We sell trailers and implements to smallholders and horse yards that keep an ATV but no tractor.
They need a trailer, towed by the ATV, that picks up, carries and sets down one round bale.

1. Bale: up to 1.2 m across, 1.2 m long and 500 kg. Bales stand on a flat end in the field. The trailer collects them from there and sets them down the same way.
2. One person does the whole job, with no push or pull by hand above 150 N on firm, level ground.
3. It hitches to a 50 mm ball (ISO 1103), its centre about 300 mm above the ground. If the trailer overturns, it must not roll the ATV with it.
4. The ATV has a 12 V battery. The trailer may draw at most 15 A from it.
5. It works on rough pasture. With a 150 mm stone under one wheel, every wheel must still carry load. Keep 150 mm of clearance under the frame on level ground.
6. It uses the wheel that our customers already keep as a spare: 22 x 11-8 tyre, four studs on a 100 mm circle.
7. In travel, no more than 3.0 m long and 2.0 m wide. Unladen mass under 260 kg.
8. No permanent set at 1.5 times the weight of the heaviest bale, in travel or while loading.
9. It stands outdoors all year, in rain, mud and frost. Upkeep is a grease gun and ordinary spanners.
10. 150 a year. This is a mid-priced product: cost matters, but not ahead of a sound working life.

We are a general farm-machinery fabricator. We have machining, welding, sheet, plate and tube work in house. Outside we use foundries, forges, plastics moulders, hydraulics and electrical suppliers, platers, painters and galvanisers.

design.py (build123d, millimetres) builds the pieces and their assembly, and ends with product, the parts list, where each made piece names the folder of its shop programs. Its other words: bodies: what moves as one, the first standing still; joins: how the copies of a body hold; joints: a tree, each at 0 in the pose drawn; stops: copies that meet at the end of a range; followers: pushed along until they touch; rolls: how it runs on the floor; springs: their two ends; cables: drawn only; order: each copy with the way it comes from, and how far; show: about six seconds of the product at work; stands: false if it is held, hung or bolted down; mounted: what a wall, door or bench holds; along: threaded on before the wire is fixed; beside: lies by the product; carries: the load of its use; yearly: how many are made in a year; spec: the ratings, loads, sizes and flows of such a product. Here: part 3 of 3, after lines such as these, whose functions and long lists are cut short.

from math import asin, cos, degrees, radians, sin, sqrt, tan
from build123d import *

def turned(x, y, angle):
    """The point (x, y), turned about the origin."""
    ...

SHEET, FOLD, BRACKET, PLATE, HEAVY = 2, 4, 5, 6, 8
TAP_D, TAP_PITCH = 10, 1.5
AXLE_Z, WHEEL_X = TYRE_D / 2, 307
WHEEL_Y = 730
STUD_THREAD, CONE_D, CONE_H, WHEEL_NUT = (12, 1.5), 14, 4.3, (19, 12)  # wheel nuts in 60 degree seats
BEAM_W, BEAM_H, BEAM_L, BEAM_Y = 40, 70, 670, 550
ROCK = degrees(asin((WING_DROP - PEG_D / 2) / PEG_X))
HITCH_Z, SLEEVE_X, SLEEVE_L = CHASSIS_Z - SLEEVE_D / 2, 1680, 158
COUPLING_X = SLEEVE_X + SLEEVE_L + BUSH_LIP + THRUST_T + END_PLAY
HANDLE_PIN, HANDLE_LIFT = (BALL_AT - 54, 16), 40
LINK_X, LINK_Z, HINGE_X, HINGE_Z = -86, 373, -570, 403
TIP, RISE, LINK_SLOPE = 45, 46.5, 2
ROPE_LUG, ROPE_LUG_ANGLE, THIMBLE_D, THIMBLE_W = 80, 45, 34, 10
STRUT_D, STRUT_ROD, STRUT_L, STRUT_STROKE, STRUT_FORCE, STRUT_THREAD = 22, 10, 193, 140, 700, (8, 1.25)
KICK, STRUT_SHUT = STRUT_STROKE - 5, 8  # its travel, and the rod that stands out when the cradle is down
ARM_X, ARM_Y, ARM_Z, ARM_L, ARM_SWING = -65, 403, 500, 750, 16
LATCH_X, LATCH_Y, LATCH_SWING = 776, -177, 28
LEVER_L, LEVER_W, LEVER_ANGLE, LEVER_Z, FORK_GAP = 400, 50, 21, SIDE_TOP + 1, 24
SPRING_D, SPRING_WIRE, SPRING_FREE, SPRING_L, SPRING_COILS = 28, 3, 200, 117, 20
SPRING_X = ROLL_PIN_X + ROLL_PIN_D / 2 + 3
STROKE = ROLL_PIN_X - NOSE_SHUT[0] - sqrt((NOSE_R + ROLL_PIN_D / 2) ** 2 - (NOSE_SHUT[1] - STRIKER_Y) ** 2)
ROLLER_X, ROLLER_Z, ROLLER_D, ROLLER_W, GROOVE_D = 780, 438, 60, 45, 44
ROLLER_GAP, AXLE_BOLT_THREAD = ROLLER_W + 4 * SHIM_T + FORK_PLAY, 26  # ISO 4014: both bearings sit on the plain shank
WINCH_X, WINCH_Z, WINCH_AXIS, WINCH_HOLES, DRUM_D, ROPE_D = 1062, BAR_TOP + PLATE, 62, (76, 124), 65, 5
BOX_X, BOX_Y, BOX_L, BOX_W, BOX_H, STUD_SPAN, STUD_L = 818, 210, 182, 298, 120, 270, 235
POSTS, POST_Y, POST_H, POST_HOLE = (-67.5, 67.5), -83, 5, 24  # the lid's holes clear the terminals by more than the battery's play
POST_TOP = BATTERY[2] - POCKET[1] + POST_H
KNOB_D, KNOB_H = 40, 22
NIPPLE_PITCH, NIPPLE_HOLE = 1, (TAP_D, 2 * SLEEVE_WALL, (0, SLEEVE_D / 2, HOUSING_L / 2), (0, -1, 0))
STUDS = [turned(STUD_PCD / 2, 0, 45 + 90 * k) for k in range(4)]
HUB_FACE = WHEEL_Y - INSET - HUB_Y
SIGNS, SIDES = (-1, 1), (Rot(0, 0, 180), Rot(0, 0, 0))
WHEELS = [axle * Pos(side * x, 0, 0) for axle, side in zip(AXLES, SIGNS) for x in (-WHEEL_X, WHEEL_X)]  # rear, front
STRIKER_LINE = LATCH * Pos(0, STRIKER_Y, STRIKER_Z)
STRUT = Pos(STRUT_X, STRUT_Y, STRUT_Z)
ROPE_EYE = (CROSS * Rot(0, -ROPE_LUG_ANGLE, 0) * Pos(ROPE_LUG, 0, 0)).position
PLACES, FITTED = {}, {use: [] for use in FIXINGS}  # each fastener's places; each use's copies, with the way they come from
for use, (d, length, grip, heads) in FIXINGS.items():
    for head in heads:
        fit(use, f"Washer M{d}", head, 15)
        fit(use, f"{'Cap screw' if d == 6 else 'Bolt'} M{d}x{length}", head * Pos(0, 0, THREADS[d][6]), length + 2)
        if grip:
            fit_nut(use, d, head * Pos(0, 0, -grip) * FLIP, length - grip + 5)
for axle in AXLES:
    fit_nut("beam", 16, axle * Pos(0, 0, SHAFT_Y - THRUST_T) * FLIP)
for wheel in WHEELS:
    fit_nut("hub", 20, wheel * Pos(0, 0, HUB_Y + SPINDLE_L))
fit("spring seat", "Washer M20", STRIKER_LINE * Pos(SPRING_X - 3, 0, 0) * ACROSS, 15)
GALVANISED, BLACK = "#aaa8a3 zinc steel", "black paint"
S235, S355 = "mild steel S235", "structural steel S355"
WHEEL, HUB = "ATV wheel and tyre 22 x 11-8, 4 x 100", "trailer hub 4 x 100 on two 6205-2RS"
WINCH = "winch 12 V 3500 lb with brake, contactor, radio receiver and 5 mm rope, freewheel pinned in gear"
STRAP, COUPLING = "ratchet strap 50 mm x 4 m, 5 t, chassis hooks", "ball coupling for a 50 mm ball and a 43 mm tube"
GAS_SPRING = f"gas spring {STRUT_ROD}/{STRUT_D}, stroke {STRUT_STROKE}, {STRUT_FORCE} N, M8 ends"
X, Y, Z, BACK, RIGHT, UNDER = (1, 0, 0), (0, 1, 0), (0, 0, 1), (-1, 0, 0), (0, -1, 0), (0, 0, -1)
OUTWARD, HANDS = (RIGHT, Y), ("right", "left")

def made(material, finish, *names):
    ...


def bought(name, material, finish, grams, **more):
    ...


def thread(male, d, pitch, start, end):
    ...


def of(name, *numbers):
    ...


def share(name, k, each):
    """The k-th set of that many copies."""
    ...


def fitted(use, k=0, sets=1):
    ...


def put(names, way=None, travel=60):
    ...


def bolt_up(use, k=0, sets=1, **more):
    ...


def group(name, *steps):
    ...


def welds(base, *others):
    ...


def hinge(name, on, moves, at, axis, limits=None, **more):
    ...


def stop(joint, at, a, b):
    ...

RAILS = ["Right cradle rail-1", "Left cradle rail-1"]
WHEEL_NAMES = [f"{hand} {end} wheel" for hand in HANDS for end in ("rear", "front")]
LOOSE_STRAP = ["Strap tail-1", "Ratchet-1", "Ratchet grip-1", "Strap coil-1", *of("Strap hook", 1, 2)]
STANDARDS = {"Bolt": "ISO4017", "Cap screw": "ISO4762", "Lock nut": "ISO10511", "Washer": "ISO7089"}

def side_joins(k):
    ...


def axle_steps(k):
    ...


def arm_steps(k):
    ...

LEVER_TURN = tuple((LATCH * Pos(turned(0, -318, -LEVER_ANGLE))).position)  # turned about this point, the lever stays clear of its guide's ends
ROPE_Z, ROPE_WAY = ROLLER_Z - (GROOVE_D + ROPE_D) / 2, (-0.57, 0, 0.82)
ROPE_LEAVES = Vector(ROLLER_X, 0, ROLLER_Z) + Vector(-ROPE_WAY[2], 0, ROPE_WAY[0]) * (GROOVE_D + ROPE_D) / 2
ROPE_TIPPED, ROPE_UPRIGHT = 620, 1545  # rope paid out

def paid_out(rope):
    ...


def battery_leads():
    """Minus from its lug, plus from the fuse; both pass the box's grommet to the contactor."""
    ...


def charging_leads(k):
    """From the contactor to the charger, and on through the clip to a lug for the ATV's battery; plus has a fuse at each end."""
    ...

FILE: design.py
ORDER = [
    group("chassis", put("Cross member-1"), put("Drawbar-1", X), put(of("Crush tube", 1, 2), Y, 70), put(of("Side rail", 1, 2), X),
          put(of("Diagonal", 1, 2), Z), put("Gusset-1", Z), put(["Gusset-2", *of("Axle plate", 1, 2)], UNDER), put(of("Pivot plate", 1, 2, 3, 4), Z, 100),
          *[put(f"{name}-{k + 1}", OUTWARD[k], 130) for name in ("Stop bar", "End cap") for k in (0, 1)],
          put(["Hitch sleeve-1", "Battery bearer-1"], UNDER), put("Nose plate-1", Z, 80), put("Strut guide-1", RIGHT), put("Strut disc-1", UNDER),
          put(["Cradle rest-1", "Lever guide-1", *of("Roller cheek", 1, 2), "Winch plate-1", *of("Cover tab", 1, 2)], Z)),
    put("@chassis"), *axle_steps(0), *axle_steps(1),

    *[put([f"Hub-{k + 1}", f"Hub bearings-{k + 1}"], OUTWARD[k // 2], 110) for k in range(4)], *bolt_up("hub"),
    *[put(share("Dust cap", k, 2), OUTWARD[k]) for k in (0, 1)],
    put("Bush-5", BACK), put("Bush-6", X), group("drawtube", put("Drawtube-1"), put("Drawtube collar-1", BACK), put("Drawtube plug-1", BACK)),
    put("@drawtube", BACK, 270), put("Thrust washer-5", X, 100), put(["Coupling-1", "Coupling handle-1"], X, 100),
    *bolt_up("coupling", aside={"Coupling handle-1": (0, 0, 60)}),
    group("latch arm", put("Latch boss-1"), put("Latch lever-1", UNDER), put("Latch fork-1", Z), put("Latch sleeve-1", Z, 100)),
    # Out of its guide, the lever's fork is under the winch plate, so it goes back before it goes up
    {"put": ["@latch arm"], "turn": {"at": LEVER_TURN, "axis": UNDER, "angle": 32}, "path": [(150, 171, 0), (-170, 0, 0), (0, 0, 150)]},
    # Spring, striker and pin go in slack at PUNCH_X, and are then pushed forward and nailed; listed where they end up
    group("latch bracket", put("Latch base-1"), put("Latch top-1", Z), put("Striker guide-1", BACK),
          put("Latch spring-1", Z), put(fitted("spring seat"), Z), put("Striker-1", BACK, 300), put("Roll pin-1", Z)),
    {**put("@latch bracket", UNDER, 200),  # the lever is slid outward in its guide for this
     "aside": {f"Latch {name}-1": (*turned(0, -130, -LEVER_ANGLE), 0) for name in ("lever", "fork", "boss", "sleeve")}},
    *bolt_up("latch bracket"), *bolt_up("latch arm"),
    put(["Strut rod-1", "Strut tube-1"], Z, 210), put("Strut disc-2", Z),
    group("roller", put("Roller-1"), put(["Bearing outer ring-1", "Bearing inner ring-1"], RIGHT), put("Roller spacer-1", Y),
          put(["Bearing outer ring-2", "Bearing inner ring-2"], Y)),
    put("@roller", Z, 70), put(of("Shim", 1, 2), Z), put(of("Shim", 3, 4), Z), *bolt_up("roller"),
    *[step for k in (0, 1) for step in (group(f"{HANDS[k]} link", put(f"Link-{k + 1}"), put(f"Foot rib-{k + 1}", Z, 80),
                                              put(f"Link boss-{k + 1}", OUTWARD[k], 110), put(f"Link sleeve-{k + 1}", OUTWARD[k], 110)),
                                        put(f"@{HANDS[k]} link", Z, 100))], *bolt_up("link"),
    group("cradle", put("Cross tube-1"), put(RAILS[0], RIGHT, 90), put(RAILS[1], Y, 90), put("Rear member-1", Z), put(of("Rail floor", 1, 2), UNDER),
          *[put(f"{name}-{k + 1}", OUTWARD[k], 90) for name in ("Cradle boss", "Hinge sleeve") for k in (0, 1)],
          put(of("Arm lug", *range(1, 9)), Z), put(of("Rope lug", 1, 2), (1, 0, 1)), put("Catch plate-1", (-1, 0, -1)),
          put("Side gripper-1", Y), put("Side gripper-2", RIGHT), *bolt_up("side gripper"), put("Base gripper-1", BACK), *bolt_up("base gripper")),
    put("@cradle", Z, 220), *bolt_up("hinge"), *arm_steps(0), *arm_steps(1), *bolt_up("arm"),
    group("rope eye", put("Rope thimble-1"), put("Lug sleeve-5", Y)), put("@rope eye", Z), *bolt_up("rope"),
    *[step for k in range(4) for step in (put([f"Rim-{k + 1}", f"Tyre-{k + 1}"], OUTWARD[k // 2], 220),
                                          put(share("Wheel nut", k, 4), OUTWARD[k // 2], 140))],
    put(of("Drawbar grommet", 1, 2), Z), put("Lead clip-1", Z), *bolt_up("clip"), put("Charger-1", Z), *bolt_up("charger"),
    put(["Winch-1", "Winch drum-1"], Z), *bolt_up("winch"),
    put(of("Stud", 1, 2), Z), put(of("Stud nut", 1, 2), UNDER),
    group("box", put("Battery box-1"), put("Box grommet-1", X)), put("@box", Z, 220),
    put("Battery-1", Z, 220), put("Battery strap-1", Z), put(of("Handwheel", 1, 2), Z),
    put(["Cable lug-1", "Battery fuse-1"], Z), put(of("Terminal screw", 1, 2), Z), put("Battery lid-1", Z, 130), put(of("Handwheel", 3, 4), Z),
    group("cover", put("Cover-1"), put("Serial plate-1", (1, 1, 0)), put(of("Rivet", 1, 2), (1, 1, 0))),
    put("@cover", Z, 220), *bolt_up("cover"),
    put(of("Lead fuse", 1, 2), Z, 120), put(of("Lead lug", 1, 2), X), put(LOOSE_STRAP, Z, 200),
]

product = {
    "name": "ATV bale transporter",
    "yearly": 150,
    "pieces": {
        **made(S355, GALVANISED, "Drawbar", "Cross member", "Side rail", "Diagonal", "Stop bar", "Axle plate", "Hitch sleeve", "Drawtube",
               "Cross tube", "Inner tube", "Striker", "Hoop", "Lever plate", "Link sleeve", "Hinge sleeve", "Lug sleeve", "Latch sleeve",
               "Foot rib", "Rear member", "Base gripper", "Right cradle rail", "Left cradle rail"),
        **made(S235, GALVANISED, "Crush tube", "Gusset", "Nose plate", "End cap", "Pivot plate", "Cradle rest", "Lever guide",
               "Roller cheek", "Winch plate", "Cover tab", "Battery bearer", "Thrust washer", "Cap washer", "Drawtube collar",
               "Link", "Link boss", "Rail floor", "Cradle boss", "Arm lug",
               "Rope lug", "Catch plate", "Side gripper", "Strap loop", "Latch base", "Latch top",
               "Striker guide", "Latch lever", "Latch fork", "Latch boss", "Roller", "Roller spacer", "Cover", "Battery box",
               "Battery strap", "Battery lid", "Strut guide", "Strut disc"),
        **made(S355, BLACK, "Axle flange", "Pivot housing", "Rock plate", "Pivot shaft", "Beam", "Stop peg", "Stub axle"),
        **made("acetal (POM)", "black plastic", "Bush"),
        **made("stainless steel 304", "stainless steel", "Latch spring"),
        **made("aluminium 5052-H32", "aluminium", "Serial plate"),
        **{name: {"bought": f"{STANDARDS[name.rsplit(' M')[0]]} {name.split()[-1]}"} for name in PLACES},
        "Lock nut M20": {"bought": "ISO10511 M20x1.5"}, "Rivet": {"bought": "RIVET 4x3"},
        "Bolt M10x80": bought("hexagon bolt with shank, ISO 4014, M10 x 80, 8.8", "bolt steel 23MnB4", "zinc steel", 60,
                              threads=[thread(True, 10, 1.5, (0, 0, AXLE_BOLT_THREAD - 80), (0, 0, -80))]),
        "Wheel nut": bought("wheel nut M12 x 1.5, 60 degree cone, class 10", "bolt steel 23MnB4", "zinc steel", 22,
                            threads=[thread(False, *STUD_THREAD, (0, 0, 1), (0, 0, CONE_H + WHEEL_NUT[1]))]),
        "Strut tube": bought(GAS_SPRING, S235, BLACK, 170, threads=[thread(True, *STRUT_THREAD, (0, 0, STRUT_L), (0, 0, STRUT_L + HEAVY - 0.5))]),
        "Strut rod": bought(GAS_SPRING, "steel C35", "chrome", 120, threads=[thread(True, *STRUT_THREAD, (0, 0, 0), (0, 0, -HEAVY))]),
        "Charger": bought("potted DC-DC battery charger 12 V 10 A, reverse blocking", "aluminium A380", "aluminium", 150),
        "Stud": {"bought": f"ROD M10x{STUD_L}"}, "Stud nut": {"bought": "ISO4032 M10"},
        "Bearing inner ring": {"bought": "BEARING 6200"}, "Bearing outer ring": {"bought": "BEARING 6200"},
        "Tyre": bought(WHEEL, "rubber", "#222222 rubber", 6000), "Rim": bought(WHEEL, S235, "#c8c5c0 paint", 2400),
        "Hub": bought(HUB, "cast iron", BLACK, 2000, threads=[thread(True, *STUD_THREAD, (*at, HUB_FACE), (*at, HUB_FACE + 20)) for at in STUDS]),
        "Hub bearings": bought(HUB, "bearing steel", "steel", 300), "Dust cap": bought("hub dust cap 52", "steel DC01", GALVANISED, 60),
        "Coupling": bought(COUPLING, S355, GALVANISED, 1300), "Coupling handle": bought(COUPLING, S355, GALVANISED, 200),
        "Winch": bought(WINCH, "aluminium A380", BLACK, 7000, threads=[thread(False, 8, 1.25, tuple(p.position), tuple(p.position + (0, 0, 18)))
                                                                       for p in GridLocations(*WINCH_HOLES, 2, 2).local_locations]),
        "Winch drum": bought(WINCH, S235, "steel", 2500),
        "Battery": bought("lead-acid battery 12 V 45 Ah 400 A, LB1 case, M8 terminals", "PP", "black plastic", 11500,
                          threads=[thread(False, 8, 1.25, (x, POST_Y, POST_TOP), (x, POST_Y, POST_TOP - 16)) for x in POSTS]),
        "Cable lug": bought("cable lug 16 mm2, M8", "copper", "tin", 12),
        "Lead lug": bought("sleeved cable lug 6 mm2, M8", "copper", "black plastic", 8),
        "Battery fuse": bought("battery-terminal fuse holder M8 with a 100 A MIDI fuse, 32 V", "PA6", "black plastic", 45),
        "Lead fuse": bought("sealed in-line holder with a 20 A fuse 6.3 x 32, 32 V", "PA6", "black plastic", 12),
        "Lead clip": bought("rubber-lined cable clip for 12 mm, M6", "zinc steel", "black rubber", 12),
        "Terminal screw": bought("terminal screw M8 with insulated head", "brass", "#80849a plastic", 15,
                                 threads=[thread(True, 8, 1.25, (0, 0, 0), (0, 0, -13))]),
        "Handwheel": bought("four-lobe handwheel 40, M10 through", "PA6", "black plastic", 25,
                            threads=[thread(False, 10, 1.5, (0, 0, 0), (0, 0, KNOB_H))]),
        "Drawbar grommet": bought("rubber grommet for a 28 mm hole, 22 bore, 4 mm wall", "rubber", "black rubber", 4, flexible=True),
        "Box grommet": bought("rubber grommet for a 25 mm hole, 25 x 19, 2 mm panel", "rubber", "black rubber", 3, flexible=True),
        "Tube plug": bought("ribbed plug for tube dia. 42.4 x 3.2", "polyethylene", "black plastic", 8),
        "Drawtube plug": bought("ribbed plug for tube dia. 42.4 x 4", "polyethylene", "black plastic", 8),
        "Grease nipple": bought("straight grease nipple, M10 x 1", "zinc steel", GALVANISED, 6.1,
                                threads=[thread(True, TAP_D, NIPPLE_PITCH, (0, 0, -5.5), (0, 0, 0))]),
        "Shim": bought("shim ring 10 x 16 x 1, steel, DIN 988", "steel strip, cold rolled", "steel", 1),
        "Roll pin": bought("roll pin 8 x 50, black", "spring steel", "blackened steel", 11),
        "Rope thimble": bought("solid thimble for 5 mm rope, 20.5 bore", S235, GALVANISED, 30),
        "Strap tail": bought(STRAP, "polyester webbing", "#a0520a fabric", 50),
        "Strap coil": bought(STRAP, "polyester webbing", "#a0520a fabric", 400),
        "Ratchet grip": bought(STRAP, "PP", "black plastic", 10),
        "Ratchet": bought(STRAP, S235, "#45450a paint", 1000), "Strap hook": bought(STRAP, S235, "#45450a paint", 180),
    },
    "bodies": {
        "chassis": ["Drawbar-1"],
        "links": [*[c for name in ("Link", "Foot rib", "Link boss", "Hinge sleeve") for c in of(name, 1, 2)], *fitted("hinge")],
        "cradle": [*RAILS, *[c for name in ("Rail floor", "Cradle boss", "Rope lug", "Side gripper") for c in of(name, 1, 2)],
                   "Cross tube-1", "Rear member-1", *of("Arm lug", *range(1, 9)), "Catch plate-1", "Base gripper-1",
                   *fitted("side gripper"), *fitted("base gripper"), *fitted("arm"),
                   *of("Lug sleeve", 1, 2, 3, 4, 5), "Rope thimble-1", *fitted("rope")],
        **{f"{hand} arm": [f"Hoop-{k + 1}", f"Inner tube-{k + 1}", f"Strap loop-{k + 1}", *share("Lever plate", k, 2), *share("Tube plug", k, 2)]
           for k, hand in enumerate(HANDS)},
        **{f"{hand} beam": [f"Beam-{k + 1}", f"Pivot shaft-{k + 1}", f"Cap washer-{k + 1}", *fitted("beam", k, 2), *fitted("hub", k, 2),
                            *[c for name in ("Stub axle", "Stop peg", "Thrust washer", "Hub bearings") for c in share(name, k, 2)]]
           for k, hand in enumerate(HANDS)},
        **{name: [*[f"{piece}-{k + 1}" for piece in ("Hub", "Dust cap", "Rim", "Tyre")], *share("Wheel nut", k, 4)] for k, name in enumerate(WHEEL_NAMES)},
        "hitch": ["Drawtube-1", "Drawtube collar-1", "Drawtube plug-1", "Thrust washer-5", "Coupling-1", *fitted("coupling")],
        "handle": ["Coupling handle-1"],
        "latch arm": ["Latch lever-1", "Latch fork-1", "Latch boss-1"],
        "striker": ["Striker-1", "Roll pin-1", *fitted("spring seat")],
        "strut": ["Strut tube-1", "Strut disc-2"],
        "roller": ["Roller-1", *of("Bearing outer ring", 1, 2)],
        "drum": ["Winch drum-1"],
    },
    "joins": [
        *side_joins(0), *side_joins(1),
        *welds("Drawbar-1", "Cross member-1", "Nose plate-1", "Hitch sleeve-1", "Cradle rest-1", "Winch plate-1", "Battery bearer-1",
               *of("Crush tube", 1, 2), *of("Roller cheek", 1, 2), "Strut guide-1"), *welds("Strut guide-1", "Strut disc-1"),
        *welds("Side rail-1", "Lever guide-1"), *welds("Side rail-2", "Battery bearer-1"), *welds("Drawtube-1", "Drawtube collar-1"),
        *welds("Cross tube-1", "Catch plate-1", *of("Rope lug", 1, 2)),
        *welds("Latch base-1", "Latch top-1", "Striker guide-1"), *welds("Latch top-1", "Striker guide-1"), *welds("Latch boss-1", "Latch lever-1", "Latch fork-1"),
        *[[bush, "Hitch sleeve-1", "press"] for bush in of("Bush", 5, 6)], *[[ring, "Roller-1", "press"] for ring in of("Bearing outer ring", 1, 2)],
        *[[f"Dust cap-{n}", f"Hub-{n}", "press"] for n in range(1, 5)],
        ["Roll pin-1", "Striker-1", "press"], ["Drawtube plug-1", "Drawtube-1", "press"],
        *[[grommet, "Drawbar-1", "snap"] for grommet in of("Drawbar grommet", 1, 2)], ["Box grommet-1", "Battery box-1", "snap"],
    ],
    "joints": [
        hinge("tip", "chassis", "links", (LINK_X, 0, LINK_Z), RIGHT, (0, TIP)),
        # Nothing locks this one: the cradle's weight keeps it on the links' bosses until their feet are down
        hinge("rise", "links", "cradle", (HINGE_X, 0, HINGE_Z), RIGHT, (0, RISE), after={"tip": TIP}),
        hinge("right arm", "cradle", "right arm", (ARM_X, -ARM_Y, ARM_Z), BACK, (0, ARM_SWING), holds_by="load"),
        hinge("left arm", "cradle", "left arm", (ARM_X, ARM_Y, ARM_Z), X, (-ARM_SWING, 0), holds_by="load"),
        *[hinge(f"{hand} beam", "chassis", f"{hand} beam", (0, s * BEAM_Y, AXLE_Z), Y, (-ROCK, ROCK)) for hand, s in zip(HANDS, SIGNS)],
        *[hinge(name, f"{HANDS[k // 2]} beam", name, tuple((WHEELS[k] * Pos(0, 0, WHEEL_Y)).position), Y)
          for k, name in enumerate(WHEEL_NAMES)],
        hinge("swivel", "chassis", "hitch", (SLEEVE_X + SLEEVE_L / 2, 0, HITCH_Z), X),
        hinge("handle", "hitch", "handle", (COUPLING_X + HANDLE_PIN[0], 0, HITCH_Z + HANDLE_PIN[1]), Y, (0, HANDLE_LIFT),
              holds_by=["Coupling handle-1", "Coupling-1"]),
        hinge("latch", "chassis", "latch arm", (LATCH_X, LATCH_Y, LEVER_Z), Z, (0, LATCH_SWING), holds_by="posed"),  # its spring shuts it
        {"name": "striker", "type": "slide", "on": "chassis", "moves": "striker", "at": tuple(STRIKER_LINE.position),
         "axis": BACK, "range": (0, STROKE)},
        {"name": "kick", "type": "slide", "on": "chassis", "moves": "strut", "at": tuple(STRUT.position), "axis": Z, "range": (0, KICK)},
        hinge("roller", "chassis", "roller", (ROLLER_X, 0, ROLLER_Z), Y),
        hinge("winch", "chassis", "drum", (WINCH_X, 0, WINCH_Z + WINCH_AXIS), Y, holds_by=["Winch drum-1", "Winch-1"]),
    ],
    "stops": [
        stop("tip", 0, "Cross tube-1", "Cradle rest-1"),
        # On level ground the feet land as the links meet their bars, and take the load
        *[stop("tip", TIP, f"Link-{n}", f"Stop bar-{n}") for n in (1, 2)],
        *[stop("rise", at, RAILS[k], f"{name}-{k + 1}") for at, name in ((0, "Link boss"), (RISE, "Foot rib")) for k in (0, 1)],
        *[stop("right arm", at, plate, RAILS[0]) for at in (0, ARM_SWING) for plate in share("Lever plate", 0, 2)],
        *[stop("left arm", at, plate, RAILS[1]) for at in (-ARM_SWING, 0) for plate in share("Lever plate", 1, 2)],
        stop("right beam", ROCK, "Stop peg-1", "Rock plate-1"), stop("right beam", -ROCK, "Stop peg-2", "Rock plate-1"),
        stop("left beam", ROCK, "Stop peg-4", "Rock plate-2"), stop("left beam", -ROCK, "Stop peg-3", "Rock plate-2"),
        *[stop("latch", at, "Latch lever-1", "Lever guide-1") for at in (0, LATCH_SWING)],
    ],
    "followers": [{"joint": "striker", "between": ["Roll pin-1", "Latch lever-1"], "toward": 1},
                  {"joint": "kick", "between": ["Strut disc-2", "Cross tube-1"], "toward": 1}],
    "springs": [{"copy": "Latch spring-1", "from": ["striker", tuple((STRIKER_LINE * Pos(SPRING_X, 0, 0)).position)],
                 "to": ["chassis", tuple((STRIKER_LINE * Pos(SPRING_X + SPRING_L, 0, 0)).position)]}],
    "cables": [
        # The rope ends in a swaged eye round the thimble, and lies over the cross tube when the cradle is upright
        {"d": ROPE_D, "finish": "steel", "through": [["chassis", (WINCH_X, 0, ROPE_Z), BACK], ["chassis", (ROLLER_X, 0, ROPE_Z), BACK],
                                                     ["chassis", tuple(ROPE_LEAVES), ROPE_WAY],
                                                     ["cradle", tuple(ROPE_EYE - Vector(ROPE_WAY) * THIMBLE_D / 2), ROPE_WAY]]},
        *battery_leads(), *charging_leads(0), *charging_leads(1),
    ],
    "carries": [{"on": of("Inner tube", 1, 2), "newtons": 5000}],  # a 500 kg bale
    "spec": {"size": [None, None, 1283], "grams": 232000, "volts": 12, "watts": 1100},
    "rolls": {"along": X, "wheels": [[name, f"Tyre-{k + 1}"] for k, name in enumerate(WHEEL_NAMES)]},
    "order": ORDER,
    "show": [{"move": {"tip": TIP, "left arm": -ARM_SWING, **paid_out(ROPE_TIPPED)}, "seconds": 1.2},
             {"move": {"rise": RISE, **paid_out(ROPE_UPRIGHT)}, "seconds": 1},
             {"move": {"roll": -250}, "seconds": 0.6},
             {"move": {"rise": 0, "right arm": ARM_SWING, "left arm": 0, **paid_out(ROPE_TIPPED)}, "seconds": 1.2},
             {"move": {"tip": 0, **paid_out(0)}, "seconds": 1.2},
             {"move": {"latch": LATCH_SWING}, "seconds": 0.4},
             {"move": {"roll": 400}, "seconds": 1}],

    "mounted": ["Coupling-1"], "stands": False,  # it hangs on the ATV's ball, on which it also turns and pitches
    "beside": LOOSE_STRAP,
}
